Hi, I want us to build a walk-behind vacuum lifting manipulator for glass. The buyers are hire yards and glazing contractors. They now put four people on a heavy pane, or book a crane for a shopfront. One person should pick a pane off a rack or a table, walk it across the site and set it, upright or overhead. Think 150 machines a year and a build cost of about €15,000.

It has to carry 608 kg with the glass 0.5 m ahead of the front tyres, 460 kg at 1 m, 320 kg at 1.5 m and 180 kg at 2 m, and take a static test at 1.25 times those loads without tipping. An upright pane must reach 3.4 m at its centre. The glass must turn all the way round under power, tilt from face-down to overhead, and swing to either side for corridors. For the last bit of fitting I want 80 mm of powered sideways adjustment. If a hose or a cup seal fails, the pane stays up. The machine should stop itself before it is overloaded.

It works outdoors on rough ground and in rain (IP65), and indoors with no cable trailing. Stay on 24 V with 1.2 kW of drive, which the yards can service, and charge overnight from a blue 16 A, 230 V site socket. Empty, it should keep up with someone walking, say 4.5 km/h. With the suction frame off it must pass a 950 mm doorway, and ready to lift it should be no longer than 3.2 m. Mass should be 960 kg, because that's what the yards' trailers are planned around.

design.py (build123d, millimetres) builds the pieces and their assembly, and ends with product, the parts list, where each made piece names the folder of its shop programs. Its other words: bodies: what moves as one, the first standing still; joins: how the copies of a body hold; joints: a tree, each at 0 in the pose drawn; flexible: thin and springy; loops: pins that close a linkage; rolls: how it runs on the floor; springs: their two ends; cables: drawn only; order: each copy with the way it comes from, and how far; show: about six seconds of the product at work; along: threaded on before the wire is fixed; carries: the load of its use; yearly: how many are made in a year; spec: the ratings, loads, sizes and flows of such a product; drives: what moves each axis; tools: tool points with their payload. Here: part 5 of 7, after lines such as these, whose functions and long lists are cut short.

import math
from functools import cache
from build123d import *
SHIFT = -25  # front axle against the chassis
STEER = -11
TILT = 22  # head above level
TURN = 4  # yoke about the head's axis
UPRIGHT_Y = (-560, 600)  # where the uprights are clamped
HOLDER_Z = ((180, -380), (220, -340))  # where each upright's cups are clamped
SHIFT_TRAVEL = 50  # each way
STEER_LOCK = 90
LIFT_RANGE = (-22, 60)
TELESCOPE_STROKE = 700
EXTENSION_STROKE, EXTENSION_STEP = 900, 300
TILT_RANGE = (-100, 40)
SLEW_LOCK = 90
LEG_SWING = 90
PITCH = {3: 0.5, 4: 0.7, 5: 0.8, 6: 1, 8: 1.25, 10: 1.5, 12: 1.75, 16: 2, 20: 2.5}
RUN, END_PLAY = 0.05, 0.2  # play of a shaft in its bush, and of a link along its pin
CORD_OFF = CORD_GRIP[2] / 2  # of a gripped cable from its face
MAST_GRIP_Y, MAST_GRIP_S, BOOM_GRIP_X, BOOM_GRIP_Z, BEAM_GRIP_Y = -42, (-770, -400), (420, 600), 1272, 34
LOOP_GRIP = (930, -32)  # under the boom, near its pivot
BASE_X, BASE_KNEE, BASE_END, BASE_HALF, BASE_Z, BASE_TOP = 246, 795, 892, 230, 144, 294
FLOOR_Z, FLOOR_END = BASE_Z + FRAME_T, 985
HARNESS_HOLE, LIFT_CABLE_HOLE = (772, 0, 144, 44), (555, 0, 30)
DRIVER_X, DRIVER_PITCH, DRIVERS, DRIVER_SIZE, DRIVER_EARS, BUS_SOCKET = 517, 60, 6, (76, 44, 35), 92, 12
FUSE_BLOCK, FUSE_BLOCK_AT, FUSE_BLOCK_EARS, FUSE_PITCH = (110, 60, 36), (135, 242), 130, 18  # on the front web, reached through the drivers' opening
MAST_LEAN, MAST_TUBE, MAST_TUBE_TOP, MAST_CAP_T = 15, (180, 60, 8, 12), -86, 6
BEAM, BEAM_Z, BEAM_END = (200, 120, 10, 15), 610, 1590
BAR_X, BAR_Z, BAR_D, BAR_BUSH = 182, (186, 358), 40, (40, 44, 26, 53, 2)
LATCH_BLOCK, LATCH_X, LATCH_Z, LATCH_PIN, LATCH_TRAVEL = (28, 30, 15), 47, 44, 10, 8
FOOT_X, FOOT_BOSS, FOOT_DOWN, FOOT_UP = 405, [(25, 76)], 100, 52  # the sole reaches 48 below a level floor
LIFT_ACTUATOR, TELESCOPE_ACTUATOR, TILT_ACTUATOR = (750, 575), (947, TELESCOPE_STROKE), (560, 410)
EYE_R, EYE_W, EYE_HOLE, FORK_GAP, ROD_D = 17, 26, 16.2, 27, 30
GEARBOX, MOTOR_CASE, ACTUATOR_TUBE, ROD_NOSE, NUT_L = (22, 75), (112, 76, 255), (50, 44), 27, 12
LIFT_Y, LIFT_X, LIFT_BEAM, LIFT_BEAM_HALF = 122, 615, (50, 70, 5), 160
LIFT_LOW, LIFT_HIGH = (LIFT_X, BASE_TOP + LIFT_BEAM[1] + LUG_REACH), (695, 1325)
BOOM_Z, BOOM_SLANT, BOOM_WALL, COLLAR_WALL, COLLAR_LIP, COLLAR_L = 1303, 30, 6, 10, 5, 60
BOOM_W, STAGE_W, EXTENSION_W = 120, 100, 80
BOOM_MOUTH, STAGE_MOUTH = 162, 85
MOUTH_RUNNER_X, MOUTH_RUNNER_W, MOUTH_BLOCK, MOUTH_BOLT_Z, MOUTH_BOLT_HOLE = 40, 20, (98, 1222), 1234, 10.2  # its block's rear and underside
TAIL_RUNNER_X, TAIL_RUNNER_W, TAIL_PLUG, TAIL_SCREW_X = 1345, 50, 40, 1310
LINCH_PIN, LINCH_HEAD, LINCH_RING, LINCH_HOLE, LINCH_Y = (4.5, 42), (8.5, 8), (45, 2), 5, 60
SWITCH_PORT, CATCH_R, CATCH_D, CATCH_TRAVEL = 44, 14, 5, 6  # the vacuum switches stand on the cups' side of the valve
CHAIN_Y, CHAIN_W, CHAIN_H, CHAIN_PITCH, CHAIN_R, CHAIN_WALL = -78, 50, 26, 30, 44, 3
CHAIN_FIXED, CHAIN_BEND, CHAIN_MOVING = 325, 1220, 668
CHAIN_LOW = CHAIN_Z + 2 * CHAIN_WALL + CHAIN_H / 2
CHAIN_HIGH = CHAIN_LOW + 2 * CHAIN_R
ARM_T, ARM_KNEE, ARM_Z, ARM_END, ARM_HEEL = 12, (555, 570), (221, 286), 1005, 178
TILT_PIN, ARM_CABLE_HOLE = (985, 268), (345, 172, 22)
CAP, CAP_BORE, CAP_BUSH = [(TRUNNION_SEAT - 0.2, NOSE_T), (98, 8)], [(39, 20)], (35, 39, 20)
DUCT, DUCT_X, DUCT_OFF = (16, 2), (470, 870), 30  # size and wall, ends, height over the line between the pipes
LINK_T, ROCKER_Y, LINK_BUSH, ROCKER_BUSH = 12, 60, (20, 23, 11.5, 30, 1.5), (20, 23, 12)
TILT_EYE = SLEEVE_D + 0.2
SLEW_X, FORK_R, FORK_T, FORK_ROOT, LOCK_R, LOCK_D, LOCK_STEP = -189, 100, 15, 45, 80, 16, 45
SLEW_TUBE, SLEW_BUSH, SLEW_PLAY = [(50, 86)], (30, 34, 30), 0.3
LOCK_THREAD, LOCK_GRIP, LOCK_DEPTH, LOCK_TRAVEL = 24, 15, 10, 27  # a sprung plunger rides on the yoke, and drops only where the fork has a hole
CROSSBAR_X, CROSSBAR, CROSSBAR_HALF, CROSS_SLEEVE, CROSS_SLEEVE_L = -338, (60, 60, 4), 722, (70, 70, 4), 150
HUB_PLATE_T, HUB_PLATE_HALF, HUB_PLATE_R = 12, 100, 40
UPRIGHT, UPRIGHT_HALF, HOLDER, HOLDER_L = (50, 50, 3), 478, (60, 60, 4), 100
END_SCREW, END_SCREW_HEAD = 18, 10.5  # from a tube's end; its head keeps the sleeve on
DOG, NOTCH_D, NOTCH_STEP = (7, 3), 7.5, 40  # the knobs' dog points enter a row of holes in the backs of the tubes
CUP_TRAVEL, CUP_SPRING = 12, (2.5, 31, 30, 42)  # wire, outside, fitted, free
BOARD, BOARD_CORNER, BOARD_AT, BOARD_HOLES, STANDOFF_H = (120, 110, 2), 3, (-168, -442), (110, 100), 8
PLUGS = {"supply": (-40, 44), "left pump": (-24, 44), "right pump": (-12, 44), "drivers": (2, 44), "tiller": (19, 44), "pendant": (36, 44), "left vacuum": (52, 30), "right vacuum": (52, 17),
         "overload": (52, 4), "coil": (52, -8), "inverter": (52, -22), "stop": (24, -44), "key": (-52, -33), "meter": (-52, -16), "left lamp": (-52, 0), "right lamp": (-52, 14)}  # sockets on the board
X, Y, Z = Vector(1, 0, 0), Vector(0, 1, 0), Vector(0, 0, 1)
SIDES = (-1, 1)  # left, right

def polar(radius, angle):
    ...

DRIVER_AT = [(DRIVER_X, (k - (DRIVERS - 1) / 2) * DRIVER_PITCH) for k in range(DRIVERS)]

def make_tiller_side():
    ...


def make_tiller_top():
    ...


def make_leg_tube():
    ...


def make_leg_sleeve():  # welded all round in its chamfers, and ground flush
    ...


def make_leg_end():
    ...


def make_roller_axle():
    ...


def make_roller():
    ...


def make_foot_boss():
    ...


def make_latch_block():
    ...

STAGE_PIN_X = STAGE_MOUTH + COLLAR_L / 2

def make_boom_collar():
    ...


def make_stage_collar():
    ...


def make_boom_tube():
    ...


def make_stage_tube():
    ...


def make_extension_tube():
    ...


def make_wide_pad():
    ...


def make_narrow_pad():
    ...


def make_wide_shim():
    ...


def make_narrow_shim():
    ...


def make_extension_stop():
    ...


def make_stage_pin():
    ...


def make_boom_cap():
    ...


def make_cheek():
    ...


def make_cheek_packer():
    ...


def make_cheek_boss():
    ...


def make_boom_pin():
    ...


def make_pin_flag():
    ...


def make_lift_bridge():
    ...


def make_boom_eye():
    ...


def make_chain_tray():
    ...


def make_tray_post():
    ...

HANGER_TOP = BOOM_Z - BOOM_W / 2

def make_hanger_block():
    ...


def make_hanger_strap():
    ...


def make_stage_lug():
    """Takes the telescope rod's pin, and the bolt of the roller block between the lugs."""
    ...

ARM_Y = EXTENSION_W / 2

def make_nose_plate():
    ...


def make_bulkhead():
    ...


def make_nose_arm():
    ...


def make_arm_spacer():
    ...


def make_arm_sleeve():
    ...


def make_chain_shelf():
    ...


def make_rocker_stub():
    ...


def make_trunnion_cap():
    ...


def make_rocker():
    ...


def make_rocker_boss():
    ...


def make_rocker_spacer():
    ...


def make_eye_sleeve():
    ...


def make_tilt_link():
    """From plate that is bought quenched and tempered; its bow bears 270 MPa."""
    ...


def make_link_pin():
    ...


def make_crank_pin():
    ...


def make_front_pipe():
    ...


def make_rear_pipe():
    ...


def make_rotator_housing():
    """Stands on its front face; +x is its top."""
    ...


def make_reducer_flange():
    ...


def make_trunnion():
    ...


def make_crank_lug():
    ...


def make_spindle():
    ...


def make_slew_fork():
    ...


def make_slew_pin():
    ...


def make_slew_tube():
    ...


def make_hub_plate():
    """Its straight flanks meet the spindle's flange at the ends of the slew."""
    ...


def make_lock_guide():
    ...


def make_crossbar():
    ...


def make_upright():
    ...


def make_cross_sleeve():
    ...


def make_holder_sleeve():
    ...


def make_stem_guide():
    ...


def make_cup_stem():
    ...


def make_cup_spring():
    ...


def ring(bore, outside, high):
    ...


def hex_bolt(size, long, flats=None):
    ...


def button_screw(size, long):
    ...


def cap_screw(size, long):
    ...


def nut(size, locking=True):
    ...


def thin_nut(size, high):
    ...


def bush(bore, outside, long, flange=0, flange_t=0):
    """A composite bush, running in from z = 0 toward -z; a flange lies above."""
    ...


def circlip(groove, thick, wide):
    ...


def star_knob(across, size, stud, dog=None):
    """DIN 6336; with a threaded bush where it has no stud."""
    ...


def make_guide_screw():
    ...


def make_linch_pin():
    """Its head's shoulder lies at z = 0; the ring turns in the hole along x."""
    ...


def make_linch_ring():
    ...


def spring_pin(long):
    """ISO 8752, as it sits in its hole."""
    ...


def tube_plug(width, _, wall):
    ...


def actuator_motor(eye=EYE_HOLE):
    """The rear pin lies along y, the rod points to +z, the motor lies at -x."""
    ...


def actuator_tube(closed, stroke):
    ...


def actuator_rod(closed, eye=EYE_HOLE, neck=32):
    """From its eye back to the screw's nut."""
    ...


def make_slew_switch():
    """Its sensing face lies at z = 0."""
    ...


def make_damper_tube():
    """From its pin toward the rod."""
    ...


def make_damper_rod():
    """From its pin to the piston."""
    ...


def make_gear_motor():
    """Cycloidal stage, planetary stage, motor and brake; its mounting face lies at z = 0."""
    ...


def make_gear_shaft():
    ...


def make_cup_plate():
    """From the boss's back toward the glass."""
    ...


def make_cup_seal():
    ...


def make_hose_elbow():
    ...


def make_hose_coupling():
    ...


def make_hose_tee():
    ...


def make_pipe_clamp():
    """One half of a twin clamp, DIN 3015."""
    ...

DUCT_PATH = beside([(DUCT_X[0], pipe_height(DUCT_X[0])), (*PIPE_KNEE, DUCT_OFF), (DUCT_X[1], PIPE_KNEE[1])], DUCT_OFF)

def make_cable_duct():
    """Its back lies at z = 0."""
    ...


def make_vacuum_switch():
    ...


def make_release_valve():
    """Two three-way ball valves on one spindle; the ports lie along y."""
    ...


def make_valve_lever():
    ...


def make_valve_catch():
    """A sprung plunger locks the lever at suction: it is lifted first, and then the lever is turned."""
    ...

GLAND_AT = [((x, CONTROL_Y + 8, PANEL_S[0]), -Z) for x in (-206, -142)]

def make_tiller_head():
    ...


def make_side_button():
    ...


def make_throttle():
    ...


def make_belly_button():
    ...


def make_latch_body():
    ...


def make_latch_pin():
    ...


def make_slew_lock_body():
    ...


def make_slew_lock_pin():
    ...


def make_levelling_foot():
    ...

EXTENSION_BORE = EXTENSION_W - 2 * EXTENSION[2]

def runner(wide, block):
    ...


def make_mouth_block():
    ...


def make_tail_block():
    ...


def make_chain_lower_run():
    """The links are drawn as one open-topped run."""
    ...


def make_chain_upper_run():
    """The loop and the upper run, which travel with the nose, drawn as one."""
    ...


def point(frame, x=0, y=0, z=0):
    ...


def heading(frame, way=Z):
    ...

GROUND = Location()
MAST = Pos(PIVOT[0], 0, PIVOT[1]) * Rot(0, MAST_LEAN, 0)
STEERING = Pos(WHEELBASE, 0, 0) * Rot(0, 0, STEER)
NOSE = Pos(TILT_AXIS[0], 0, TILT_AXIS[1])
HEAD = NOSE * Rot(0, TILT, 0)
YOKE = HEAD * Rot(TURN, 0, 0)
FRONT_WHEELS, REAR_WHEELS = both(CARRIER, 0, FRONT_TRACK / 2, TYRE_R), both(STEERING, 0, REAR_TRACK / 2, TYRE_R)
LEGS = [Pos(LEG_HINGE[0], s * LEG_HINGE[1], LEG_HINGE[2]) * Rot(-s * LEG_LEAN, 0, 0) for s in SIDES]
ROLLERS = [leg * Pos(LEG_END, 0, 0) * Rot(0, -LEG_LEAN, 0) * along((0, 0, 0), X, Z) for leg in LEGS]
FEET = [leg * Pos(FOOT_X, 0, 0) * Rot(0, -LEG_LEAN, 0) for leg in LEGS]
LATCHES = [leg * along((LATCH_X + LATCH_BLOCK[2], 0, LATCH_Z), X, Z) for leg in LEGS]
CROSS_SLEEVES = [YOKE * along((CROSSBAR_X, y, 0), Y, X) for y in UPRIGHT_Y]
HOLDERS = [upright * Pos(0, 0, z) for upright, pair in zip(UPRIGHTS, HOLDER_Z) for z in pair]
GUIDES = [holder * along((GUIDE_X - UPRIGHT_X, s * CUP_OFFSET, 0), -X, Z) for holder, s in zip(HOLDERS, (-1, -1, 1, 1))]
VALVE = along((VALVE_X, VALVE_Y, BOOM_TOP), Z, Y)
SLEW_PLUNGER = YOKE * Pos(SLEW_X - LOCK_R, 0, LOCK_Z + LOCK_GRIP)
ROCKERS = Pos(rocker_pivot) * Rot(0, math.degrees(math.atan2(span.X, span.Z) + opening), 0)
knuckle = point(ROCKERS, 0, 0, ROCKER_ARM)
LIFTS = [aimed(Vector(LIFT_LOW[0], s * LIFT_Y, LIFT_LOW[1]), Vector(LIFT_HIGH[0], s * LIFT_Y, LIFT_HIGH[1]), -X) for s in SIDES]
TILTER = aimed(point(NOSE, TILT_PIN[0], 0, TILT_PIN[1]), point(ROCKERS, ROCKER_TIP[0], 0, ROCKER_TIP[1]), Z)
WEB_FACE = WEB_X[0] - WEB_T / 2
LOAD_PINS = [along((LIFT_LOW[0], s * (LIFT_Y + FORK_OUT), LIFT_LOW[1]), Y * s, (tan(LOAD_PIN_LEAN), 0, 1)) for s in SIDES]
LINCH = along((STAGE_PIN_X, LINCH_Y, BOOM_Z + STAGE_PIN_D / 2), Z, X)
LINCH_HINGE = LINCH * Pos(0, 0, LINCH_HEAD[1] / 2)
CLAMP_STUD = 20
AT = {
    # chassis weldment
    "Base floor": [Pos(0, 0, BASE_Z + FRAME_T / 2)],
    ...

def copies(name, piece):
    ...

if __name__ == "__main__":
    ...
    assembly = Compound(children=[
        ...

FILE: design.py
        *copies("Tiller side", make_tiller_side()),  # Tiller side
        *copies("Tiller top", make_tiller_top()),  # Tiller top
        *copies("Tiller bolt", hex_bolt(12, 80)),  # Tiller bolt
        *copies("Tiller nut", nut(12)),  # Tiller nut
        *copies("Tiller head", make_tiller_head()),  # Tiller head
        *copies("Throttle", make_throttle()),  # Throttle
        *copies("Belly button", make_belly_button()),  # Belly button
        *copies("Side button", make_side_button()),  # Side button
        *copies("Leg tube", make_leg_tube()),  # Leg tube
        *copies("Leg sleeve", make_leg_sleeve()),  # Leg sleeve
        *copies("Leg end", make_leg_end()),  # Leg end
        *copies("Roller axle", make_roller_axle()),  # Roller axle
        *copies("Foot boss", make_foot_boss()),  # Foot boss
        *copies("Latch block", make_latch_block()),  # Latch block
        *copies("Latch body", make_latch_body()),  # Latch body
        *copies("Latch pin", make_latch_pin()),  # Latch pin
        *copies("Roller", make_roller()),  # Roller
        *copies("Roller washer", ring(10.5, 40, 3)),  # Roller washer
        *copies("Roller screw", button_screw(10, 20)),  # Roller screw
        *copies("Levelling foot", make_levelling_foot()),  # Levelling foot
        *copies("Foot knob", star_knob(63, 16, 0)),  # Foot knob
        *copies("Lift motor", actuator_motor()),  # Lift motor
        *copies("Lift tube", actuator_tube(*LIFT_ACTUATOR)),  # Lift tube
        *copies("Lift rod", actuator_rod(LIFT_ACTUATOR[0])),  # Lift rod
        *copies("Boom tube", make_boom_tube()),  # Boom tube
        *copies("Boom collar", make_boom_collar()),  # Boom collar
        *copies("Boom cap", make_boom_cap()),  # Boom cap
        *copies("Cheek packer", make_cheek_packer()),  # Cheek packer
        *copies("Cheek", make_cheek()),  # Cheek
        *copies("Cheek boss", make_cheek_boss()),  # Cheek boss
        *copies("Lift bridge", make_lift_bridge()),  # Lift bridge
        *copies("Boom eye", make_boom_eye()),  # Boom eye
        *copies("Tray post", make_tray_post()),  # Tray post
        *copies("Chain tray", make_chain_tray()),  # Chain tray
        *copies("Hanger block", make_hanger_block()),  # Hanger block
        *copies("Hanger strap", make_hanger_strap()),  # Hanger strap
        *copies("Hanger screw", button_screw(6, 12)),  # Hanger screw
        *copies("Boom pad", make_wide_pad()),  # Boom pad
        *copies("Boom shim", make_wide_shim()),  # Boom shim
        *copies("Boom guide screw", make_guide_screw()),  # Boom guide screw
        *copies("Boom pin", make_boom_pin()),  # Boom pin
        *copies("Pin flag", make_pin_flag()),  # Pin flag
        *copies("Flag screw", button_screw(8, 16)),  # Flag screw
        *copies("Lift head bolt", hex_bolt(16, 80, 27)),  # Lift head bolt
        *copies("Telescope motor", actuator_motor()),  # Telescope motor
        *copies("Telescope tube", actuator_tube(*TELESCOPE_ACTUATOR)),  # Telescope tube
        *copies("Telescope case bolt", hex_bolt(16, 170)),  # Telescope case bolt
        *copies("Telescope case nut", nut(16)),  # Telescope case nut
        *copies("Release valve", make_release_valve()),  # Release valve
        *copies("Valve lever", make_valve_lever()),  # Valve lever
        *copies("Valve catch", make_valve_catch()),  # Valve catch
        *copies("Vacuum switch", make_vacuum_switch()),  # Vacuum switch
        *copies("Valve screw", button_screw(5, 8)),  # Valve screw
        *copies("Chain lower run", make_chain_lower_run()),  # Chain lower run
        *copies("Lower chain screw", button_screw(5, 8)),  # Lower chain screw
        *copies("Stage tube", make_stage_tube()),  # Stage tube
        *copies("Stage collar", make_stage_collar()),  # Stage collar
        *copies("Stage lug", make_stage_lug()),  # Stage lug
        *copies("Stage pad", make_wide_pad()),  # Stage pad
        *copies("Stage shim", make_wide_shim()),  # Stage shim
        *copies("Mouth pad", make_narrow_pad()),  # Mouth pad
        *copies("Mouth shim", make_narrow_shim()),  # Mouth shim
        *copies("Mouth block", make_mouth_block()),  # Mouth block
        *copies("Mouth roller", runner(MOUTH_RUNNER_W, FORK_GAP - END_PLAY)),  # Mouth roller
        *copies("Mouth block bolt", hex_bolt(10, 65)),  # Mouth block bolt
        *copies("Mouth block nut", nut(10)),  # Mouth block nut
        *copies("Stage guide screw", make_guide_screw()),  # Stage guide screw
        *copies("Telescope rod", actuator_rod(TELESCOPE_ACTUATOR[0])),  # Telescope rod
        *copies("Telescope rod bolt", hex_bolt(16, 70)),  # Telescope rod bolt
        *copies("Telescope rod nut", nut(16)),  # Telescope rod nut
        *copies("Damper tube", make_damper_tube()),  # Damper tube
        *copies("Damper tube pin", spring_pin(STAGE_W)),  # Damper tube pin
        *copies("Stage pin", make_stage_pin()),  # Stage pin
        *copies("Linch pin", make_linch_pin()),  # Linch pin
        *copies("Linch ring", make_linch_ring()),  # Linch ring
        *copies("Extension tube", make_extension_tube()),  # Extension tube
        *copies("Extension pad", make_narrow_pad()),  # Extension pad
        *copies("Extension shim", make_narrow_shim()),  # Extension shim
        *copies("Extension stop", make_extension_stop()),  # Extension stop
        *copies("Tail block", make_tail_block()),  # Tail block
        *copies("Tail roller", runner(TAIL_RUNNER_W, EXTENSION_BORE - 1)),  # Tail roller
        *copies("Tail block screw", button_screw(6, 16)),  # Tail block screw
        *copies("Damper rod", make_damper_rod()),  # Damper rod
        *copies("Damper rod pin", spring_pin(EXTENSION_W)),  # Damper rod pin
        *copies("Bulkhead", make_bulkhead()),  # Bulkhead
        *copies("Nose plate", make_nose_plate()),  # Nose plate
        *copies("Nose arm", make_nose_arm()),  # Nose arm
        *copies("Arm spacer", make_arm_spacer()),  # Arm spacer
        *copies("Arm sleeve", make_arm_sleeve()),  # Arm sleeve
        *copies("Rocker stub", make_rocker_stub()),  # Rocker stub
        *copies("Chain shelf", make_chain_shelf()),  # Chain shelf
        *copies("Stub circlip", circlip(19, 1.2, 2.6)),  # Stub circlip
        *copies("Trunnion cap", make_trunnion_cap()),  # Trunnion cap
        *copies("Cap bush", bush(*CAP_BUSH)),  # Cap bush
        *copies("Cap screw", button_screw(6, 20)),  # Cap screw
        *copies("Tilt case bolt", hex_bolt(16, 130)),  # Tilt case bolt
        *copies("Tilt case nut", nut(16)),  # Tilt case nut
        *copies("Front pipe", make_front_pipe()),  # Front pipe
        *copies("Rear pipe", make_rear_pipe()),  # Rear pipe
        *copies("Clamp base", make_pipe_clamp()),  # Clamp base
        *copies("Clamp cap", make_pipe_clamp()),  # Clamp cap
        *copies("Clamp screw", button_screw(6, 25)),  # Clamp screw
        *copies("Hose coupling", make_hose_coupling()),  # Hose coupling
        *copies("Cable duct", make_cable_duct()),  # Cable duct
        *copies("Chain upper run", make_chain_upper_run()),  # Chain upper run
        *copies("Upper chain screw", button_screw(5, 8)),  # Upper chain screw
        *copies("Tilt motor", actuator_motor(TILT_EYE)),  # Tilt motor
        *copies("Tilt tube", actuator_tube(*TILT_ACTUATOR)),  # Tilt tube
        *copies("Tilt rod", actuator_rod(TILT_ACTUATOR[0], TILT_EYE, ROD_NOSE)),  # Tilt rod
        *copies("Rocker", make_rocker()),  # Rocker
        *copies("Rocker boss", make_rocker_boss()),  # Rocker boss
        *copies("Rocker spacer", make_rocker_spacer()),  # Rocker spacer
        *copies("Rocker bush", bush(*ROCKER_BUSH)),  # Rocker bush
        *copies("Eye sleeve", make_eye_sleeve()),  # Eye sleeve
        *copies("Rocker bolt", hex_bolt(16, 170)),  # Rocker bolt
        *copies("Rocker nut", nut(16)),  # Rocker nut
        *copies("Link pin", make_link_pin()),  # Link pin
        *copies("Link circlip", circlip(19, 1.2, 2.6)),  # Link circlip
        *copies("Tilt link", make_tilt_link()),  # Tilt link
        *copies("Link bush", bush(*LINK_BUSH)),  # Link bush
        *copies("Crank pin", make_crank_pin()),  # Crank pin
        *copies("Crank washer", ring(8.4, 24, 2)),  # Crank washer
        *copies("Crank screw", button_screw(8, 16)),  # Crank screw
        *copies("Rotator housing", make_rotator_housing()),  # Rotator housing
        *copies("Reducer flange", make_reducer_flange()),  # Reducer flange
        *copies("Trunnion", make_trunnion()),  # Trunnion
        *copies("Crank lug", make_crank_lug()),  # Crank lug
        *copies("Crank bush", bush(*LINK_BUSH)),  # Crank bush
        *copies("Trunnion washer", ring(8.4, 54, 3)),  # Trunnion washer
        *copies("Trunnion screw", button_screw(8, 16)),  # Trunnion screw
        *copies("Gear motor", make_gear_motor()),  # Gear motor
        *copies("Gear motor screw", cap_screw(8, 35)),  # Gear motor screw
        *copies("Gear shaft", make_gear_shaft()),  # Gear shaft
        *copies("Spindle", make_spindle()),  # Spindle
        *copies("Spindle screw", cap_screw(12, 25)),  # Spindle screw
        *copies("Slew fork", make_slew_fork()),  # Slew fork
        *copies("Slew pin", make_slew_pin()),  # Slew pin
        *copies("Slew washer", ring(10.5, 40, 3)),  # Slew washer
        *copies("Slew screw", button_screw(10, 20)),  # Slew screw
        *copies("Crossbar", make_crossbar()),  # Crossbar
        *copies("Hub plate", make_hub_plate()),  # Hub plate
        *copies("Lock guide", make_lock_guide()),  # Lock guide
        *copies("Slew lock body", make_slew_lock_body()),  # Slew lock body
        *copies("Slew lock pin", make_slew_lock_pin()),  # Slew lock pin
        *copies("Slew switch", make_slew_switch()),  # Slew switch
        *copies("Slew switch nut", thin_nut(8, 4)),  # Slew switch nut
        *copies("Slew tube", make_slew_tube()),  # Slew tube
        *copies("Slew bush", bush(*SLEW_BUSH)),  # Slew bush
        *copies("Crossbar plug", tube_plug(*CROSSBAR)),  # Crossbar plug
        *copies("Crossbar stop", button_screw(6, 8)),  # Crossbar stop
        *copies("Hose tee", make_hose_tee()),  # Hose tee
        *copies("Tee screw", button_screw(5, 25)),  # Tee screw
        *copies("Cross sleeve", make_cross_sleeve()),  # Cross sleeve
        *copies("Upright", make_upright()),  # Upright
        *copies("Sleeve nut", nut(10, False)),  # Sleeve nut
        *copies("Sleeve knob", star_knob(40, 10, CLAMP_STUD, DOG)),  # Sleeve knob
        *copies("Upright plug", tube_plug(*UPRIGHT)),  # Upright plug
        *copies("Upright stop", button_screw(6, 8)),  # Upright stop
        *copies("Holder sleeve", make_holder_sleeve()),  # Holder sleeve
        *copies("Stem guide", make_stem_guide()),  # Stem guide
        *copies("Holder nut", nut(10, False)),  # Holder nut
        *copies("Holder knob", star_knob(50, 10, CLAMP_STUD, DOG)),  # Holder knob
        *copies("Cup spring", make_cup_spring()),  # Cup spring
        *copies("Cup stem", make_cup_stem()),  # Cup stem
        *copies("Cup plate", make_cup_plate()),  # Cup plate
        *copies("Cup seal", make_cup_seal()),  # Cup seal
        *copies("Cup elbow", make_hose_elbow()),  # Cup elbow
    ])


# ======================================================================== the product
ORANGE, RED, BLUE, ZINC, BLACK = "#ee7411 paint", "#a8122c paint", "#1f5fa8 paint", "zinc steel", "black plastic"
S355, S235, ALLOY, STAINLESS, ACETAL = "structural steel S355", "mild steel S235", "alloy steel 42CrMo4", "stainless steel 304", "acetal (POM)"
LIFT_UNIT = "electric linear actuator 24 V, 35000 N, 10 mm/s, 34 A, stroke 575, self-locking, with end switches, IP65"
TELESCOPE_UNIT = "electric linear actuator 24 V, 18000 N, 12 mm/s, 22 A, stroke 700, self-locking, with end switches, IP65"
TILT_UNIT = "electric linear actuator 24 V, 35000 N, 10 mm/s, 34 A, stroke 410, self-locking, with end switches, IP65"
SHIFT_UNIT = "electric linear actuator 24 V, 6000 N, 8 mm/s, 8 A, stroke 100, self-locking, with end switches, IP65"
AXLE_UNIT = "transaxle with 24 V 1200 W AC motor, 28:1 gearbox, differential, encoder and parking brake, 1100 kg a hub, IP65"
ROTATOR_UNIT = "cycloidal gear motor 24 V 160 W, 1.5 rpm, 600 N m, with output bearing for 3000 N m, encoder, brake and gears that hold 2800 N m, IP65"
PLUNGER_UNIT = "index plunger M24x1.5, pin 16, travel 27"
WHEEL_UNIT = "wheel with block-tread tyre 18 x 7-8, 14 ply, foam-filled, on a steel rim 4 x 100, 1250 kg"  # a pane that is carried sideways puts up to 1030 kg on the near one
TILLER_UNIT = "tiller head 24 V, CAN, with two-channel butterfly throttle, belly switch and two buttons, IP65"
PENDANT_UNIT = "wired pendant control 24 V, CAN, 12 buttons, with emergency stop 1 NC, IP65"
INLET_UNIT = "CEE inlet 230 V 16 A, 2P+E, IP67: plug on a 0.35 m lead, and junction box with parking socket"
VALVE_UNIT = "twin three-way ball valve, 8 mm hose, with two G1/4 sensor ports and a lever locked by a sprung plunger"
CHAIN_UNIT = "cable chain 50 x 26, pitch 30, R44"
MOUTH_UNIT = "spring-loaded roller block, needle roller 24 x 20, preload 6 kN, travel 1"
TAIL_UNIT = "spring-loaded roller block with a forked shank for a tube end, needle roller 24 x 50, preload 4.5 kN, travel 1"
DAMPER_UNIT = "oil damper 14/28, stroke 910, with cross-tube eyes, 1200 N at 0.35 m/s both ways, cushioned at both ends"
LINCH_UNIT = "linch pin 4.5 x 42, shaft up to 25, DIN 11023"
INBOARD_UNIT = "ball bearing 6007-2RS, bore 35, outside 62, width 14"
CUP_UNIT = "vacuum suction cup 400 mm, ribbed, M20 x 1.5"


def made(folder, material, finish, *threads):
    return {"folder": folder, "material": material, "finish": finish, **({"threads": list(threads)} if threads else {})}


def unit(bought, material, finish, grams, *threads):
    return {"bought": bought, "material": material, "finish": finish, "grams": grams, **({"threads": list(threads)} if threads else {})}


def male(size, start, end, pitch=None):
    return {"male": True, "d": size, "pitch": pitch or PITCH[size], "from": [0, 0, start], "to": [0, 0, end]}


def female(*thread):
    return {**male(*thread), "male": False}


def bored(size, at, way, pitch=None):
    return {"male": False, "d": size, "pitch": pitch or PITCH[size], "from": at, "to": Vector(at) + way}


def every(names):
    """The copies of the pieces in a list such as "Deck, Deck screw, Rim-2"."""
    return [copy for name in names.split(", ") for copy in ([f"{name}-{k + 1}" for k in range(len(AT[name]))] if name in AT else [name])]


def share(k, parts, names):
    """The k-th of so many equal shares of each piece's copies."""
    return [copy for name in names.split(", ") for size in [len(AT[name]) // parts] for copy in every(name)[k * size:(k + 1) * size]]


def place(copy):
    name, _, number = copy.rpartition("-")
    return AT[name][int(number) - 1]


def joined(how, pairs):
    """Joins from "A > B; ...", where A's copies are dealt out among B's, or "A * B" for each with each."""
    joins = []
    for pair in pairs.split("; "):
        first, second = (every(names) for names in pair.replace(" * ", " > ").split(" > "))
        joins += [[a, b, how] for k, a in enumerate(first) for j, b in enumerate(second) if " * " in pair or j == k * len(second) // len(first)]
    return joins


def put(names, way=None, travel=60):
    """One step for copies that go in together."""
    return [{"put": every(names) if isinstance(names, str) else names, **({"from": way, "travel": travel} if way else {})}]


def guided(names, *moves):
    return [{"put": every(names) if isinstance(names, str) else names, "path": list(moves)}]


def fit(names, travel=40, way=Z):
    """A step for each copy, which comes along one of its own axes."""
    return [step for copy in (every(names) if isinstance(names, str) else names) for step in put([copy], heading(place(copy), way), travel)]


def flank(names, travel=60):
    """A step for each copy, which comes from its own side of the machine."""
    return [step for copy in every(names) for step in put([copy], Y * math.copysign(1, place(copy).position.Y), travel)]


def from_inside(names, *depths):
    """A step for each nut that goes into the open control box and over its device's body."""
    return [step for copy, deep in zip(every(names), depths) for step in guided([copy], heading(place(copy)) * deep, Y * 100)]


def into_mouth(names):
    """A step for each copy that is laid on a collar's floor."""
    return [step for copy in every(names) for step in guided([copy], Z * 10, -X * 150)]


def group(name, *steps):
    return [{"group": name, "steps": sum(steps, [])}]


def hinge(name, on, moves, frame, axis=Z, **more):
    return {"name": name, "type": "hinge", "on": on, "moves": moves, "at": frame.position, "axis": heading(frame, axis), **more}


def slide(*joint, **more):
    return {**hinge(*joint, **more), "type": "slide"}


def screw(*joint, pitch, **more):
    return {**hinge(*joint, **more), "type": "screw", "pitch": pitch}


def stroke(frames, closed, travel):
    """An actuator's range, from its length as drawn."""
    now = (frames[1].position - frames[0].position).length
    return [closed - now, closed + travel - now]


PAYLOAD, VACUUM = 608, 0.8  # kg, bar
HAND = ("left", "right")
CUPS = ("left upper", "left lower", "right upper", "right lower")
HOLDER_OUT = UPRIGHT_HALF - END_SCREW - (END_SCREW_HEAD + HOLDER_L) / 2
HOLDER_IN = (CROSS_SLEEVE[1] + HOLDER_L) / 2
SLEEVE_OUT = CROSSBAR_HALF - END_SCREW - (END_SCREW_HEAD + CROSS_SLEEVE_L) / 2
SLEEVE_IN = HUB_PLATE_HALF + CROSS_SLEEVE_L / 2
KNOB_FREE, KNOB_OUT = (360 * lift / PITCH[10] for lift in (DOG[1], CLAMP_STUD - 2))  # degrees until the dog point rides on the tube, and the knob is off
HOLDER_AT = [abs(z) for pair in HOLDER_Z for z in pair]
MAST_X, MAST_UP = heading(MAST, X), heading(MAST)
HEAD_X, YOKE_Y, YOKE_Z = heading(HEAD, X), heading(YOKE, Y), heading(YOKE)
TILLER_X, TILLER_Y = heading(STEERING, X), heading(STEERING, Y)

BODIES = {
    "chassis": every("Base floor"),
    "carrier": every("Carrier side, Hood, Mudguard, Carrier lug, Shift rod, Shift rod bolt, Shift rod nut, Guide bar, Bar washer, Bar bolt, Transaxle, Axle bolt"),
    **{f"{hand} front wheel": share(k, 2, "Half shaft") + share(k, 4, "Rim, Tyre, Wheel bolt") for k, hand in enumerate(HAND)},
    "steering": every("Steering post, Post collar, Rear axle, Thrust seat, Thrust race, Inboard bearing inner, Bearing inner, Axle washer, Axle nut, Tiller hub, Tiller side, Tiller top, Tiller bolt, "
                      "Tiller nut, Tiller head, Throttle, Belly button, Side button"),
    **{f"{hand} rear wheel": share(k, 2, "Rear hub, Inboard bearing outer, Bearing outer") + share(k + 2, 4, "Rim, Tyre, Wheel bolt") for k, hand in enumerate(HAND)},
    **{f"{hand} {body}": share(k, 2, names) for k, hand in enumerate(HAND) for body, names in (
        ("leg", "Leg tube, Leg sleeve, Leg end, Roller axle, Foot boss, Latch block, Latch body, Roller washer, Roller screw"), ("latch", "Latch pin"), ("roller", "Roller"), ("foot", "Levelling foot, Foot knob"),
        ("lift case", "Lift motor, Lift tube"), ("lift rod", "Lift rod"), ("upright", "Cross sleeve, Upright, Sleeve nut, Upright plug, Upright stop"),
        ("upright knob", "Sleeve knob"))},
    "boom": every("Boom tube, Boom collar, Boom cap, Cheek packer, Cheek, Cheek boss, Lift bridge, Boom eye, Tray post, Chain tray, Hanger block, Hanger strap, Hanger screw, Boom pad, Boom shim, Boom guide screw, "
                  "Boom pin, Pin flag, Flag screw, Lift head bolt, Telescope motor, Telescope tube, Telescope case bolt, Telescope case nut, Release valve, Valve screw, Chain lower run, Lower chain screw, "
                  "Vacuum switch, Cord grip-4, Cord grip-5, Cord grip-6"),
    "valve lever": every("Valve lever"),
    "valve catch": every("Valve catch"),
    "first stage": every("Stage tube, Stage collar, Stage lug, Stage pad, Stage shim, Mouth pad, Mouth shim, Mouth block, Mouth block bolt, Mouth block nut, Stage guide screw, "
                         "Telescope rod, Telescope rod bolt, Telescope rod nut, Damper tube, Damper tube pin"),
    "mouth roller": every("Mouth roller"),
    "tail roller": every("Tail roller"),
    "stage pin": every("Stage pin"),
    "linch pin": every("Linch pin"),
    "linch ring": every("Linch ring"),
    "nose": every("Extension tube, Extension pad, Bulkhead, Nose plate, Nose arm, Arm spacer, Arm sleeve, Rocker stub, Chain shelf, Stub circlip, Trunnion cap, Cap bush, Cap screw, Tilt case bolt, Tilt case nut, "
                  "Front pipe, Rear pipe, Clamp base, Clamp cap, Clamp screw, Hose coupling, Cable duct, Chain upper run, Upper chain screw, Extension shim, Extension stop, Tail block, Tail block screw, "
                  "Damper rod, Damper rod pin"),
    "tilt case": every("Tilt motor, Tilt tube"),
    "tilt rod": every("Tilt rod"),
    "rockers": every("Rocker, Rocker boss, Rocker spacer, Rocker bush, Eye sleeve, Rocker bolt, Rocker nut, Link pin, Link circlip"),
    "links": every("Tilt link, Link bush, Crank pin, Crank washer, Crank screw"),
    "head": every("Rotator housing, Reducer flange, Trunnion, Crank lug, Crank bush, Trunnion washer, Trunnion screw, Gear motor, Gear motor screw"),
    "spindle": every("Spindle, Spindle screw, Gear shaft, Slew fork, Slew pin, Slew washer, Slew screw"),
    "slew lock": every("Slew lock pin"),
    "yoke": every("Crossbar, Hub plate, Lock guide, Slew lock body, Slew switch, Slew switch nut, Slew tube, Slew bush, Crossbar plug, Crossbar stop, Hose tee, Tee screw"),
    **{f"{cup} holder": share(k, 4, "Holder sleeve, Stem guide, Holder nut, Cup spring") for k, cup in enumerate(CUPS)},
    **{f"{cup} knob": share(k, 4, "Holder knob") for k, cup in enumerate(CUPS)},
    **{f"{cup} cup": share(k, 4, "Cup stem, Cup plate, Cup seal, Cup elbow") for k, cup in enumerate(CUPS)},
}

JOINTS = [
    slide("side shift", "chassis", "carrier", Pos(BAR_X, 0, BAR_Z[0]), Y, range=[-SHIFT_TRAVEL - SHIFT, SHIFT_TRAVEL - SHIFT]),
    *[hinge(f"{hand} front wheel", "carrier", f"{hand} front wheel", Pos(wheel.position), Y) for hand, wheel in zip(HAND, FRONT_WHEELS)],
    # The post also has 2 of end float: when the rear goes light its spring lifts the chassis on it, and it lets go of the overload switch
    hinge("steering", "chassis", "steering", STEERING * Pos(0, 0, BEAM_Z), range=[-STEER_LOCK - STEER, STEER_LOCK - STEER], holds_by="hand"),
    *[hinge(f"{hand} rear wheel", "steering", f"{hand} rear wheel", wheel, Z * s) for hand, wheel, s in zip(HAND, REAR_WHEELS, SIDES)],
    hinge("lift", "chassis", "boom", MAST, Y, range=LIFT_RANGE),
    slide("telescope", "boom", "first stage", Pos(BOOM_MOUTH, 0, BOOM_Z), -X, range=[0, TELESCOPE_STROKE]),
    hinge("linch ring", "linch pin", "linch ring", LINCH_HINGE, X, range=[0, 170], holds_by=["Linch ring-1", "Linch pin-1"]),
    slide("linch pin", "first stage", "linch pin", LINCH, range=[0, LINCH_PIN[1]], loose=True, after={"linch ring": 90}),
    slide("stage pin", "first stage", "stage pin", Pos(STAGE_PIN_X, -STAGE_W / 2, BOOM_Z), -Y, range=[0, 125], loose=True, after={"linch pin": LINCH_PIN[1]}),
    slide("extension", "first stage", "nose", Pos(STAGE_MOUTH, 0, BOOM_Z), -X, range=[0, EXTENSION_STROKE], after={"stage pin": 125}, holds_by=["Stage pin-1", "Extension tube-1"]),
    hinge("mouth roller", "first stage", "mouth roller", AT["Mouth roller"][0]),
    hinge("tail roller", "nose", "tail roller", AT["Tail roller"][0]),
    hinge("tilt", "nose", "head", NOSE, Y, range=[end - TILT for end in TILT_RANGE]),
    hinge("rotation", "head", "spindle", HEAD, X, range=[-180 - TURN, 180 - TURN]),
    hinge("slew", "spindle", "yoke", YOKE * Pos(SLEW_X, 0, 0), range=[-SLEW_LOCK, SLEW_LOCK], holds_by=["Slew lock pin-1", "Slew fork-2"],
          after={"tilt": -TILT, "rotation": -TURN, "slew lock": LOCK_TRAVEL}),
    slide("slew lock", "yoke", "slew lock", SLEW_PLUNGER, range=[0, LOCK_TRAVEL], holds_by=["Slew lock pin-1", "Slew lock body-1"]),
    hinge("rockers", "nose", "rockers", ROCKERS, Y),
    hinge("links", "rockers", "links", Pos(knuckle), Y),
    hinge("tilt case", "nose", "tilt case", Pos(TILTER[0].position), Y),
    slide("tilt rod", "tilt case", "tilt rod", TILTER[1], range=stroke(TILTER, *TILT_ACTUATOR)),
    hinge("release valve", "boom", "valve lever", VALVE * Pos(0, 0, 24), range=[0, 90], after={"valve catch": CATCH_TRAVEL}, holds_by=["Valve catch-1", "Release valve-1"]),
    slide("valve catch", "valve lever", "valve catch", VALVE * Pos(0, -CATCH_R, 40), range=[0, CATCH_TRAVEL], holds_by=["Valve catch-1", "Valve lever-1"]),
]
for k, (hand, s) in enumerate(zip(HAND, SIDES)):
    deployed = {f"{hand} latch": LATCH_TRAVEL, f"{hand} leg": LEG_SWING}
    JOINTS += [
        hinge(f"{hand} lift case", "chassis", f"{hand} lift case", Pos(LIFTS[k][0].position), Y),
        slide(f"{hand} lift rod", f"{hand} lift case", f"{hand} lift rod", LIFTS[k][1], range=stroke(LIFTS[k], *LIFT_ACTUATOR)),
        hinge(f"{hand} leg", "chassis", f"{hand} leg", LEGS[k], Z * s, range=[0, LEG_SWING], after={f"{hand} latch": LATCH_TRAVEL}, holds_by=[f"Latch pin-{k + 1}", f"Upper leg lug-{k + 1}"]),
        slide(f"{hand} latch", f"{hand} leg", f"{hand} latch", LATCHES[k], range=[0, LATCH_TRAVEL], holds_by=[f"Latch pin-{k + 1}", f"Latch body-{k + 1}"]),
        hinge(f"{hand} roller", f"{hand} leg", f"{hand} roller", ROLLERS[k] * Pos(0, 0, 48)),
        # On a level floor the last 48 of a foot's travel jack the machine up.
        screw(f"{hand} foot", f"{hand} leg", f"{hand} foot", FEET[k], pitch=PITCH[16], range=[-360 * FOOT_DOWN / PITCH[16], 360 * FOOT_UP / PITCH[16]], after=deployed),
        screw(f"{hand} upright knob", f"{hand} upright", f"{hand} upright knob", AT["Sleeve knob"][k], pitch=PITCH[10], range=[0, KNOB_OUT], comes_out=True),
        slide(f"{hand} upright", "yoke", f"{hand} upright", CROSS_SLEEVES[k], Z * s, range=[SLEEVE_IN - abs(UPRIGHT_Y[k]), SLEEVE_OUT - abs(UPRIGHT_Y[k])],
              after={f"{hand} upright knob": KNOB_FREE}, holds_by=[f"Sleeve knob-{k + 1}", "Crossbar-1"]),
    ]
for k, cup in enumerate(CUPS):
    JOINTS += [
        screw(f"{cup} knob", f"{cup} holder", f"{cup} knob", AT["Holder knob"][k], pitch=PITCH[10], range=[0, KNOB_OUT], comes_out=True),
        slide(f"{cup} holder", f"{HAND[k // 2]} upright", f"{cup} holder", HOLDERS[k], Z * (-1) ** k, range=[HOLDER_IN - HOLDER_AT[k], HOLDER_OUT - HOLDER_AT[k]],
              after={f"{cup} knob": KNOB_FREE, f"{CUPS[k ^ 1]} knob": KNOB_FREE, f"{CUPS[k ^ 1]} holder": HOLDER_OUT - HOLDER_AT[k ^ 1]}, holds_by=[f"Holder knob-{k + 1}", f"Upright-{k // 2 + 1}"]),
        slide(f"{cup} cup", f"{cup} holder", f"{cup} cup", GUIDES[k], -Z, range=[0, CUP_TRAVEL]),
    ]

# All welds are MAG fillets; each mast tube is shut and leak-tested before the two are paired, and the pivot sleeve is welded from inside before the hood goes on.
# The webs are welded under the base's top before it goes on, and then to floor and walls through its two openings.
# Screws without a locking nut or patch are set with threadlocker, and the threads of the vacuum circuits with pipe sealant.
# The control box is bedded on its panel in non-setting sealant, round the inverter's window and the screws.
JOINS = joined("weld", "Base wall > Base floor; Base wall > Base top; Base wall > Mast tube; Base web * Base floor, Base wall, Base top; "
               "Base floor, Base top, Base wall > Front plate; Shift bracket, Shift lug > Front plate; Lift beam, Battery box > Base top; "
               "Lift lug > Lift beam; Box back > Battery box; Box end * Battery box, Box back; Mast tube * Base floor, Base top, Mast cap, Rear beam, Sensor shelf; Mast head * Mast cap, Mast hood, Pivot sleeve; "
               "Tank head > Mast tube; Tank foot > Mast tube; Mast tube-1 > Mast tube-2; Pendant ledge > Pendant holder; Inlet roof > Charger panel; "
               "Eye plate, Tail weight, Steering tube, Steering stop, Weight stud-2, Weight stud-4 > Rear beam; Weight stud-1, Charger panel > Mast tube-1; Weight stud-3, Pendant arm > Mast tube-2; "
               "Sensor post, Sensor rib > Sensor shelf; Sensor rib > Sensor post; Pendant holder > Pendant arm; Upper leg lug > Base wall; Lower leg lug > Base wall; "
               "Carrier side > Hood; Mudguard > Carrier side; Carrier lug > Carrier side-1; Post collar, Rear axle > Steering post; Tiller side * Tiller hub, Tiller top; "
               "Leg sleeve > Leg tube; Leg end > Leg tube; Roller axle > Leg end; Foot boss > Leg tube; Latch block > Leg tube; "
               "Boom collar, Boom cap, Cheek packer, Lift bridge, Boom eye, Tray post, Hanger block > Boom tube; Cheek > Cheek packer; Cheek boss > Cheek; Tray post, Lift bridge > Chain tray; Pin flag > Boom pin; "
               "Stage tube, Stage lug > Stage collar; Extension tube, Nose plate, Nose arm > Bulkhead; Nose arm, Extension stop > Extension tube; Rocker stub > Nose plate; Chain shelf > Nose arm-1; "
               "Rocker boss > Rocker; Reducer flange, Trunnion, Crank lug > Rotator housing; Slew fork > Spindle; Hub plate * Crossbar, Slew tube; Lock guide > Hub plate-2; "
               "Upright > Cross sleeve; Sleeve nut > Cross sleeve; Stem guide > Holder sleeve; Holder nut > Holder sleeve")

JOINS += joined("press", "Bar bush-1, Bar bush-3 > Shift bracket-1; Bar bush-2, Bar bush-4 > Shift bracket-2; Pivot bush > Pivot sleeve; Steering bush, Tiller bush, Post seal > Steering tube; "
                "Thrust seat, Thrust race > Steering post; Inboard bearing outer > Rear hub; Bearing outer > Rear hub; Boom pad > Boom collar; Mouth pad > Stage collar; Stage pad, Damper tube pin > Stage tube; "
                "Extension pad, Damper rod pin > Extension tube; Cap bush > Trunnion cap; Rocker bush > Rocker; Link pin > Rocker; Link pin > Rocker boss; Link bush > Tilt link; Crank bush > Crank lug; "
                "Slew bush > Slew tube; Crossbar plug > Crossbar; Upright plug > Upright")
JOINS += joined("snap", "Stub circlip > Rocker stub; Link circlip > Link pin; Leg circlip > Leg pin")
JOINS += joined("crimp", "Hose coupling-1 > Front pipe; Hose coupling-2 > Rear pipe")  # a nut draws a cutting ring onto the pipe
JOINS += joined("crimp", "Box nut-1 > Battery box; Box nut-2, Box nut-3, Box nut-4 > Box back")
JOINS += joined("clamp", "Clamp cap * Front pipe, Rear pipe")
JOINS += joined("glue", "Pendant magnet > Pendant; Cord grip-1, Cord grip-2 > Mast tube-1; Cord grip-3 > Lift beam; Cord grip-4, Cord grip-5, Cord grip-6 > Boom tube; Cable duct > Nose arm-1") + joined("magnet", "Pendant magnet > Pendant holder")
JOINS += joined("rests", "Battery > Battery box")

ORDER = [
    # chassis weldment
    *[step for k, hand in enumerate(HAND) for step in group(f"{hand} tank", put(share(k, 2, "Mast tube")), put(share(k, 2, "Tank head"), MAST_UP), put(share(k, 2, "Tank foot"), -MAST_UP))],
    *put("Base floor"), *put(["@left tank"], MAST_UP), *put(["@right tank"], Y), *put("Base wall", Z, 150),
    *group("base top", put("Base top"), put("Base web", -Z)), *guided(["@base top"], -X * 150, Z * 150), *put("Front plate", -X), *put("Shift lug", -X), *put("Shift bracket", -X),
    *fit("Lower leg lug", 80, -Y), *fit("Upper leg lug", 80, -Y), *put("Lift beam", Z), *put("Lift lug", Z), *put("Battery box", Z), *put("Box back", Z), *flank("Box end"), *put("Mast cap", MAST_UP), *put("Mast head", MAST_UP),
    *put("Pivot sleeve", -Y, 130), *put("Mast hood", MAST_UP, 130), *put("Rear beam", X), *put("Steering tube", -Z, 240), *put("Steering stop", -Z), *fit("Tail weight", 230, X), *put("Eye plate", X), *fit("Weight stud"),
    *put("Sensor shelf", X), *put("Sensor post", Z), *put("Sensor rib", -Y), *put("Charger panel", -MAST_X), *put("Inlet roof", -Y), *put("Pendant arm", Y), *put("Pendant holder", MAST_X), *put("Pendant ledge", -MAST_UP),
    *fit("Bar bush, Pivot bush, Steering bush, Tiller bush", 70), *put("Post seal", -Z), *fit("Grease nipple, Box nut", 20),
    # front axle
    *put("Shift motor, Shift tube, Shift rod", -X, 150), *fit("Shift case bolt", 80), *fit("Shift case nut", 30),
    *group("carrier", put("Carrier side-1"), put("Carrier lug", Y), put("Hood", Z - X), put("Carrier side-2", Y), flank("Mudguard")), *put(["@carrier"], -X, 200),
    *fit("Shift rod bolt", 80), *guided("Shift rod nut", Z * 30, -X * 160, -Z * 220), *put("Guide bar", -Y, 450), *fit("Bar washer, Bar bolt"),
    *put("Transaxle, Half shaft", -Z, 260), *fit("Axle bolt"),
    # steering and wheels
    *group("post", put("Steering post"), put("Rear axle", TILLER_Y, 200), put("Post collar", Z, 390), put("Thrust seat", Z, 390), put("Thrust race, Thrust washer", Z, 390)),
    *group("tiller", put("Tiller hub"), put("Tiller side-1", -TILLER_Y), put("Tiller top", Z), put("Tiller side-2", TILLER_Y), put("Tiller head, Throttle, Belly button, Side button", TILLER_X), fit("Tiller bolt-2", 90), fit("Tiller nut-2")),
    *put(["@tiller"], -Y, 250), *put(["@post"], -Z, 400), *fit("Tiller bolt-1", 90), *fit("Tiller nut-1"),
    *[step for k, hand in enumerate(HAND) for out in [heading(REAR_WHEELS[k])] for step in (
        *group(f"{hand} hub", put(share(k, 2, "Rear hub")), put(share(k, 2, "Inboard bearing inner, Inboard bearing outer"), -out), put(share(k, 2, "Bearing inner, Bearing outer"), out)),
        *put([f"@{hand} hub"], out, 120))],
    *fit("Axle washer, Axle nut"),
    *[step for k in range(4) for step in put(share(k, 4, "Rim, Tyre"), heading(AT["Rim"][k]), 200)], *fit("Wheel bolt", 100),
    # electrics and vacuum in the chassis
    *[step for copy in every("Tank elbow")[:2] for step in guided([copy], -MAST_X * 15, -X * 60, Z * 150)], *fit(every("Tank elbow")[2:], 20), *fit("Drain plug", 15),
    *guided("Fuse block", -X * 70, -Y * 30, Z * 100), *[step for copy in every("Fuse block screw") for step in guided([copy], -X * 60, -Y * 30, Z * 100)],
    *put("Motor driver", Z, 160), *put("Driver screw", Z, 160), *put("Vacuum pump-1", Z, 160), *guided("Vacuum pump-2", -Y * 40, Z * 160), *put("Pump screw", Z, 160), *put("Deck-1", -Y, 260),
    *guided("Deck grommet", Y * 25, Z * 30), *guided("Harness grommet", Y * 78, Z * 30), *put("Deck-2", Y, 260), *put("Deck screw", Z, 420), *fit("Battery grommet", 20),
    *fit("Vacuum gauge", 20), *put("Post spring", Z, 130), *put("Preload screw", Z, 130), *put("Overload switch", Z, 130), *fit("Switch screw", 60), *fit("Switch nut", 15), *group("pendant", put("Pendant, Pendant stop"), put("Pendant magnet", -MAST_X)), *put(["@pendant"], MAST_X),
    *put("Control box", Y), *fit("Warning lamp", 50), *from_inside("Panel nut-4, Panel nut-5", 28, 28),
    *put("Standoff", Y, 100), *put("Inverter, Contactor, Main fuse", Y, 100), *put("Inside screw", Y, 100), *put("Logic board", Y, 100), *put("Board screw", Y, 100),
    *fit("Stop button, Key switch, Battery meter, Cable gland", 50), *from_inside("Panel nut-1, Panel nut-2, Panel nut-3, Gland nut", 44, 40, 28, 10, 10),
    *put("Control lid", Y), *put("Control lid screw", Y), *put("Charger", -MAST_X, 160), *put("Roof grommet", -MAST_UP, 20), *put("Mains inlet, Mains plug", -Y), *put("Outside screw", -Y, 90), *put("Earth tag", -Y), *put("Earth screw", -Y),
    *put("Isolator", X), *put("Isolator screw", X),
    # legs and weights
    *[step for k, hand in enumerate(HAND) for out in [heading(ROLLERS[k])] for step in (
        *group(f"{hand} leg", put(share(k, 2, "Leg tube")), fit(share(k, 2, "Leg sleeve"), 70), put(share(k, 2, "Leg end"), out), put(share(k, 2, "Roller axle"), out), fit(share(k, 2, "Foot boss"), 90), put(share(k, 2, "Latch block"), heading(LEGS[k])),
               put(share(k, 2, "Roller"), out, 90), fit(share(k, 2, "Roller washer, Roller screw")), fit(share(k, 2, "Levelling foot"), 130, -Z), fit(share(k, 2, "Foot knob"))),
        *guided([f"@{hand} leg"], X * 25, heading(LEGS[k], Y * SIDES[k]) * 150), *put(share(k, 2, "Latch body, Latch pin"), X, 40))],
    *fit("Leg pin", 110, -Z), *[step for leg, s, copy in zip(LEGS, SIDES, every("Leg circlip")) for step in guided([copy], heading(leg) * 8, Y * s * 120)],
    *flank("Counterweight", 140), *fit("Weight washer, Weight screw"),
    # boom
    *group("outer boom", put("Boom tube"), put("Lift bridge", -X, 560), put("Boom collar", -X), put("Boom cap", X), flank("Cheek packer"), flank("Cheek"), put("Cheek boss", -Z, 150), put("Boom eye, Tray post", Z),
           put("Chain tray", Z), put("Hanger block", -Z), into_mouth("Boom shim, Boom pad")),
    *group("first stage", put("Stage tube"), put("Stage collar", -X), put("Stage lug", -Z), into_mouth("Mouth shim, Mouth pad"), fit("Stage shim, Stage pad"),
           put("Mouth block, Mouth roller", -Z, 80), fit("Mouth block bolt", 70), fit("Mouth block nut")),
    *group("nose", put("Extension tube"), put("Bulkhead", -X), flank("Nose arm"), put("Nose plate", -X), fit("Rocker stub", 60, Z), put("Chain shelf", -Y), fit("Extension stop, Extension shim, Extension pad"),
           group("damper", put("Damper tube, Damper rod"), put("Tail block, Tail roller", Z)), put(["@damper"], X, 1120), fit("Tail block screw"), fit("Damper rod pin", 90)),
    *group("stages", put(["@first stage"]), put(["@nose"], -X, 1300), fit("Damper tube pin", 110), fit("Stage guide screw"), fit("Stage pin", 130, -Z), put("Linch pin, Linch ring", Z, 50)),
    *put(["@outer boom"], Z, 220), *group("boom pin", put("Boom pin"), put("Pin flag", -Y)), *put(["@boom pin"], -Y, 170), *fit("Flag screw"),
    *[step for k in range(2) for step in guided(share(k, 2, "Lift motor, Lift tube, Lift rod"), -X * 60, Y * SIDES[k] * 150)], *fit("Lift foot bolt, Lift head bolt", 90),
    *[step for s, copy in zip(SIDES, every("Load pin keeper")) for step in guided([copy], -heading(LOAD_PINS[0], X) * 4, -X * 80, Y * s * 100)], *fit("Keeper screw"),
    *put(["@stages"], -X, 1250), *fit("Boom guide screw"),
    *put("Telescope motor, Telescope tube, Telescope rod", -Z, 60), *fit("Telescope case bolt, Telescope rod bolt", 180), *fit("Telescope case nut, Telescope rod nut"), *put("Hanger strap", -Z, 80), *fit("Hanger screw"),
    # tilt linkage and rotator
    *[step for k, hand in enumerate(HAND) for step in (
        *group(f"{hand} rocker", put(share(k, 2, "Rocker")), put(share(k, 2, "Rocker boss"), Y * SIDES[k]), fit(share(k, 2, "Rocker bush"))), *guided([f"@{hand} rocker"], -Y * SIDES[k] * 18, Z * 400 - X * 100))],
    *[step for copy in every("Stub circlip") for step in guided([copy], heading(place(copy)) * 15, -Z * 100)],
    *group("tilt actuator", put("Tilt motor, Tilt tube, Tilt rod"), put("Eye sleeve, Arm sleeve", -Y, 90), fit("Rocker spacer, Arm spacer", 60)),
    *put(["@tilt actuator"], Z, 100), *fit("Tilt case bolt, Rocker bolt", 180), *fit("Tilt case nut, Rocker nut"),
    *group("spindle", put("Spindle"), put("Slew fork", -HEAD_X)),
    *group("head", put("Rotator housing"), put("Reducer flange", -HEAD_X), fit("Trunnion"), put("Crank lug", heading(HEAD) + HEAD_X), fit("Crank bush"),
           put("Gear motor, Gear shaft", -HEAD_X, 320), fit("Gear motor screw", 60), put(["@spindle"], -HEAD_X), fit("Spindle screw", 60),
           put("Crank pin", -Y, 130), flank("Tilt link", 30), fit("Link bush, Crank washer, Crank screw")),
    *put(["@head"], -X, 400), *fit("Trunnion cap, Cap bush, Cap screw, Trunnion washer, Trunnion screw"), *fit("Link pin", 40, -Z),
    *[step for copy in every("Link circlip") for step in guided([copy], heading(place(copy)) * 15, Z * 100)],
    # yoke
    *group("crossbar", put("Crossbar"), put("Hub plate-1", -YOKE_Z), put("Hub plate-2", YOKE_Z), put("Slew tube", YOKE_Z, 100), put("Lock guide", YOKE_Z), fit("Slew bush"),
           fit("Hose tee, Tee screw, Slew switch, Slew switch nut", 60)),
    *put(["@crossbar"], -HEAD_X, 160), *fit("Slew pin", 130, -Z), *fit("Slew washer, Slew screw"), *put("Slew lock body, Slew lock pin", YOKE_Z),
    *[step for k, hand in enumerate(HAND) for step in (
        *group(f"{hand} upright", put(share(k, 2, "Cross sleeve")), put(share(k, 2, "Upright"), -HEAD_X), fit(share(k, 2, "Sleeve nut"))), *put([f"@{hand} upright"], YOKE_Y * SIDES[k], 250))],
    *fit("Sleeve knob, Crossbar stop, Crossbar plug"),
    *[step for k, cup in enumerate(CUPS) for step in (
        *group(f"{cup} holder", put(share(k, 4, "Holder sleeve")), put(share(k, 4, "Stem guide"), YOKE_Y * SIDES[k // 2]), fit(share(k, 4, "Holder nut"))), *put([f"@{cup} holder"], YOKE_Z * (-1) ** k, 360))],
    *fit("Holder knob, Upright stop, Upright plug"), *fit("Cup stem", 150, -Z), *fit("Cup spring"), *[step for k in range(4) for step in put(share(k, 4, "Cup plate, Cup seal"), -HEAD_X)], *fit("Cup elbow"),
    # pipes, chain, batteries
    *put("Clamp base", -Y), *put("Front pipe, Rear pipe", -Y), *put("Clamp cap", -Y), *put("Clamp screw", -Y), *put("Hose coupling", -Z), *put("Cable duct", -Y),
    *put("Release valve, Valve lever, Valve catch", Z), *put("Valve screw", Z), *put("Vacuum switch", Z),
    *put("Chain lower run", -Y), *put("Lower chain screw", Z, 30), *guided("Chain upper run", X * 30, -Y * 80), *put("Upper chain screw", Z),
    *fit("Cord grip-1, Cord grip-2, Cord grip-4, Cord grip-5", 15), *guided("Cord grip-3", Z * 400, -X * 500), *guided("Cord grip-6", -Z * 2, -X * 130, -Y * 200),
    *put("Battery rod", Z, 280), *put("Battery", Z, 260), *put("Battery fuse", Z), *put("Battery clamp", Z), *put("Battery washer", Z), *put("Battery nut", Z), *put("Box lid", Z), *fit("Lid knob", 20),
]


def run(body, frame, *points):
    """Stations of a cable on one body: (x, y, z), and its direction where that doesn't follow from its neighbours."""
    return [(body, point(frame, *p[:3]), heading(frame, p[3]) if len(p) > 3 else None) for p in points]


def cable(diameter, finish, *runs):
    stations = sum(runs, [])
    legs = [Vector(), *[(b[1] - a[1]).normalized() for a, b in zip(stations, stations[1:])], Vector()]
    return {"d": diameter, "finish": finish, "through": [[body, at, way or (legs[k] + legs[k + 1]).normalized()] for k, (body, at, way) in enumerate(stations)]}


def back(stations):
    return [(body, at, way and -way) for body, at, way in stations[::-1]]


def fixed(*points):
    return run("chassis", GROUND, *points)


def on_mast(*points):
    return run("chassis", MAST, *points)


def gland(k, angle, radius=9):
    """Out of the control box through a hole of the front (0) or rear (1) gland's insert."""
    (x, y, s), (dx, dy) = GLAND_AT[k][0], polar(radius, angle)
    return on_mast((x + dx, y + dy, s + 12, -Z), (x + dx, y + dy, s - 36, -Z))


def plug(name, lane=0):
    """Up from a socket of the logic board, and on toward the glands in a lane above the contactor's."""
    x, s = BOARD_AT[0] + PLUGS[name][0], BOARD_AT[1] - PLUGS[name][1]
    return on_mast((x, BOARD_FACE, s, Y), *([(x + (lane - x) / 4, 50, s - 45), (lane, 60, -600)] if lane else []))


def socket(k, end, dy=0):
    """Up from a motor driver's output (-1) or supply (1) socket."""
    return fixed((DRIVER_X + end * 28, DRIVER_AT[k][1] + dy, FLOOR_Z + DRIVER_SIZE[2] + 8, Z))


def bus(k, end):
    """Up from a motor driver's bus socket, in (-1) or out (1)."""
    return socket(k, 0, end * BUS_SOCKET)


def fused(k, row):
    """From the fuse block's return bar (-1) or a fuse (1) to a motor driver."""
    y, z, to = FUSE_BLOCK_AT[0] + (k - (DRIVERS - 1) / 2) * FUSE_PITCH, FUSE_BLOCK_AT[1] + 14 * row, DRIVER_AT[k][1] + 8 * row
    over = [(DRIVER_X + 22 + 6 * k, y - 36, z, -Y), (DRIVER_X + 22 + 6 * k, to + 36, z, -Y)] if y - to > 90 else []
    return fixed((WEB_FACE - FUSE_BLOCK[2], y, z, -X), *over) + back(socket(k, 1, 8 * row))


def feed(row):
    """Through the web's window into the end of the fuse block."""
    z = FUSE_BLOCK_AT[1] + 14 * row
    return fixed((630, 30, z, -X), (WEB_FACE - 22, FUSE_BLOCK_AT[0] - FUSE_BLOCK[0] / 2, z, Y))


def motor_plug(body, frames, *lead_in):
    x, z = -ACTUATOR_TUBE[0] / 2 - 22, MOTOR_CASE[2] + 12
    return run(body, frames[0], *lead_in, (x, 0, z, -Z))


def into_base(y):
    x = HARNESS_HOLE[0]
    return fixed((x, y, BASE_TOP + 25, -Z), (x, y, BASE_TOP - 12, -Z))


def over_beam(dy):
    """A battery lead's way through the grip on the lift beam."""
    return [(LIFT_X + dx, BEAM_GRIP_Y + dy, BASE_TOP + LIFT_BEAM[1] + CORD_OFF, X) for dx in (-35, 45)]


def down_the_mast(y, x):
    """From the rear gland round the mast's foot and up its flank."""
    return on_mast((-135, y * 0.5 + 20, -812), (x - 32, y, -822), (x, y, -770, Z), (x, y, -420, Z))


def in_grip(lane):
    """A cable's place across a cord grip."""
    return 8 * lane - 10


def to_boom(k, lane, pin=0):
    """From a driver through the deck, up the mast's front, and in a loop that is long enough for the whole lift to the grip under the boom."""
    x, y, across, z = -MAST_TUBE[0] / 2 - CORD_OFF, MAST_GRIP_Y - in_grip(lane), LOOP_GRIP[1] - in_grip(lane), HANGER_TOP - CORD_OFF
    return (socket(k, -1, pin) + fixed((540, DRIVER_AT[k][1] * 0.7 + pin, 250 + 8 * lane), (640, -4 - 9 * lane, 262), (730, -4 - 9 * lane, 258)) + back(into_base(-8 - 10 * lane))
            + on_mast((x, y, -790, Z), (x, y, -375, Z), (-160, y - 10, -310), (-290, y - 20, -280), (-330, y - 24, -200))
            + run("boom", GROUND, (900, y - 20, 1060), (974 + 10 * lane, -50, 1140, Z), (974 + 10 * lane, -50, 1195, Z), (LOOP_GRIP[0] + 15, across, z, -X), (LOOP_GRIP[0] - 60, across, z, -X)))


def through_chain(y, z=0):
    return (run("boom", GROUND, (CHAIN_FIXED + 5, y, CHAIN_LOW - z, X))
            + run("nose", GROUND, (CHAIN_BEND - 10, y, CHAIN_LOW - z, X), (CHAIN_BEND + CHAIN_R + z, y, CHAIN_LOW + CHAIN_R, Z), (CHAIN_BEND - 10, y, CHAIN_HIGH + z, -X), (CHAIN_MOVING, y, CHAIN_HIGH + z, -X)))


def to_nose(k, lane, bed, pin=0):
    """On round the lift bridge, along the boom's left side and through the chain, where it lies in its bed (across, up)."""
    y, z = -BOOM_W / 2 - CORD_OFF, BOOM_GRIP_Z + in_grip(lane)
    return (to_boom(k, lane, pin) + run("boom", GROUND, (780, -46 - 10 * lane, 1234), (LIFT_HIGH[0], -75 - 9 * lane, 1228, -X), (BOOM_GRIP_X[1] + 15, y, z, -X), (370, y, z, -X),
                                        (290 + 9 * lane, -92, z + 22), (245 + 9 * lane, -112, 1350), (268 + 9 * lane, -108, 1402)) + through_chain(CHAIN_Y + bed[0], bed[1]))


def through_duct(dy):
    """Forward along the left nose arm, in through its hole, and down in front of the bulkhead."""
    (x0, z0), (x1, z1, _), (x2, z2) = DUCT_PATH
    y, down = -ARM_Y - ARM_T - DUCT[0] / 2 + dy, Vector(x0 - x1, 0, z0 - z1).normalized()
    x, z = ARM_CABLE_HOLE[:2]
    return run("nose", NOSE, (x2 + 5, y, z2, -X), (x1 + 12, y, z1, -X), (*(Vector(x1, y, z1) + down * 12), down), (x0, y, z0, down), (x + 36 + dy, y - 10, z + 24),
               (x + dy, -ARM_Y - ARM_T / 2, z, Y - X * 0.2), (300, dy - 4, 165), (266, dy, 110, -Z), (266, dy, -50, -Z))


def barb(frame, x, y, z, way):
    return (*point(frame, x, y, z), heading(frame, way))
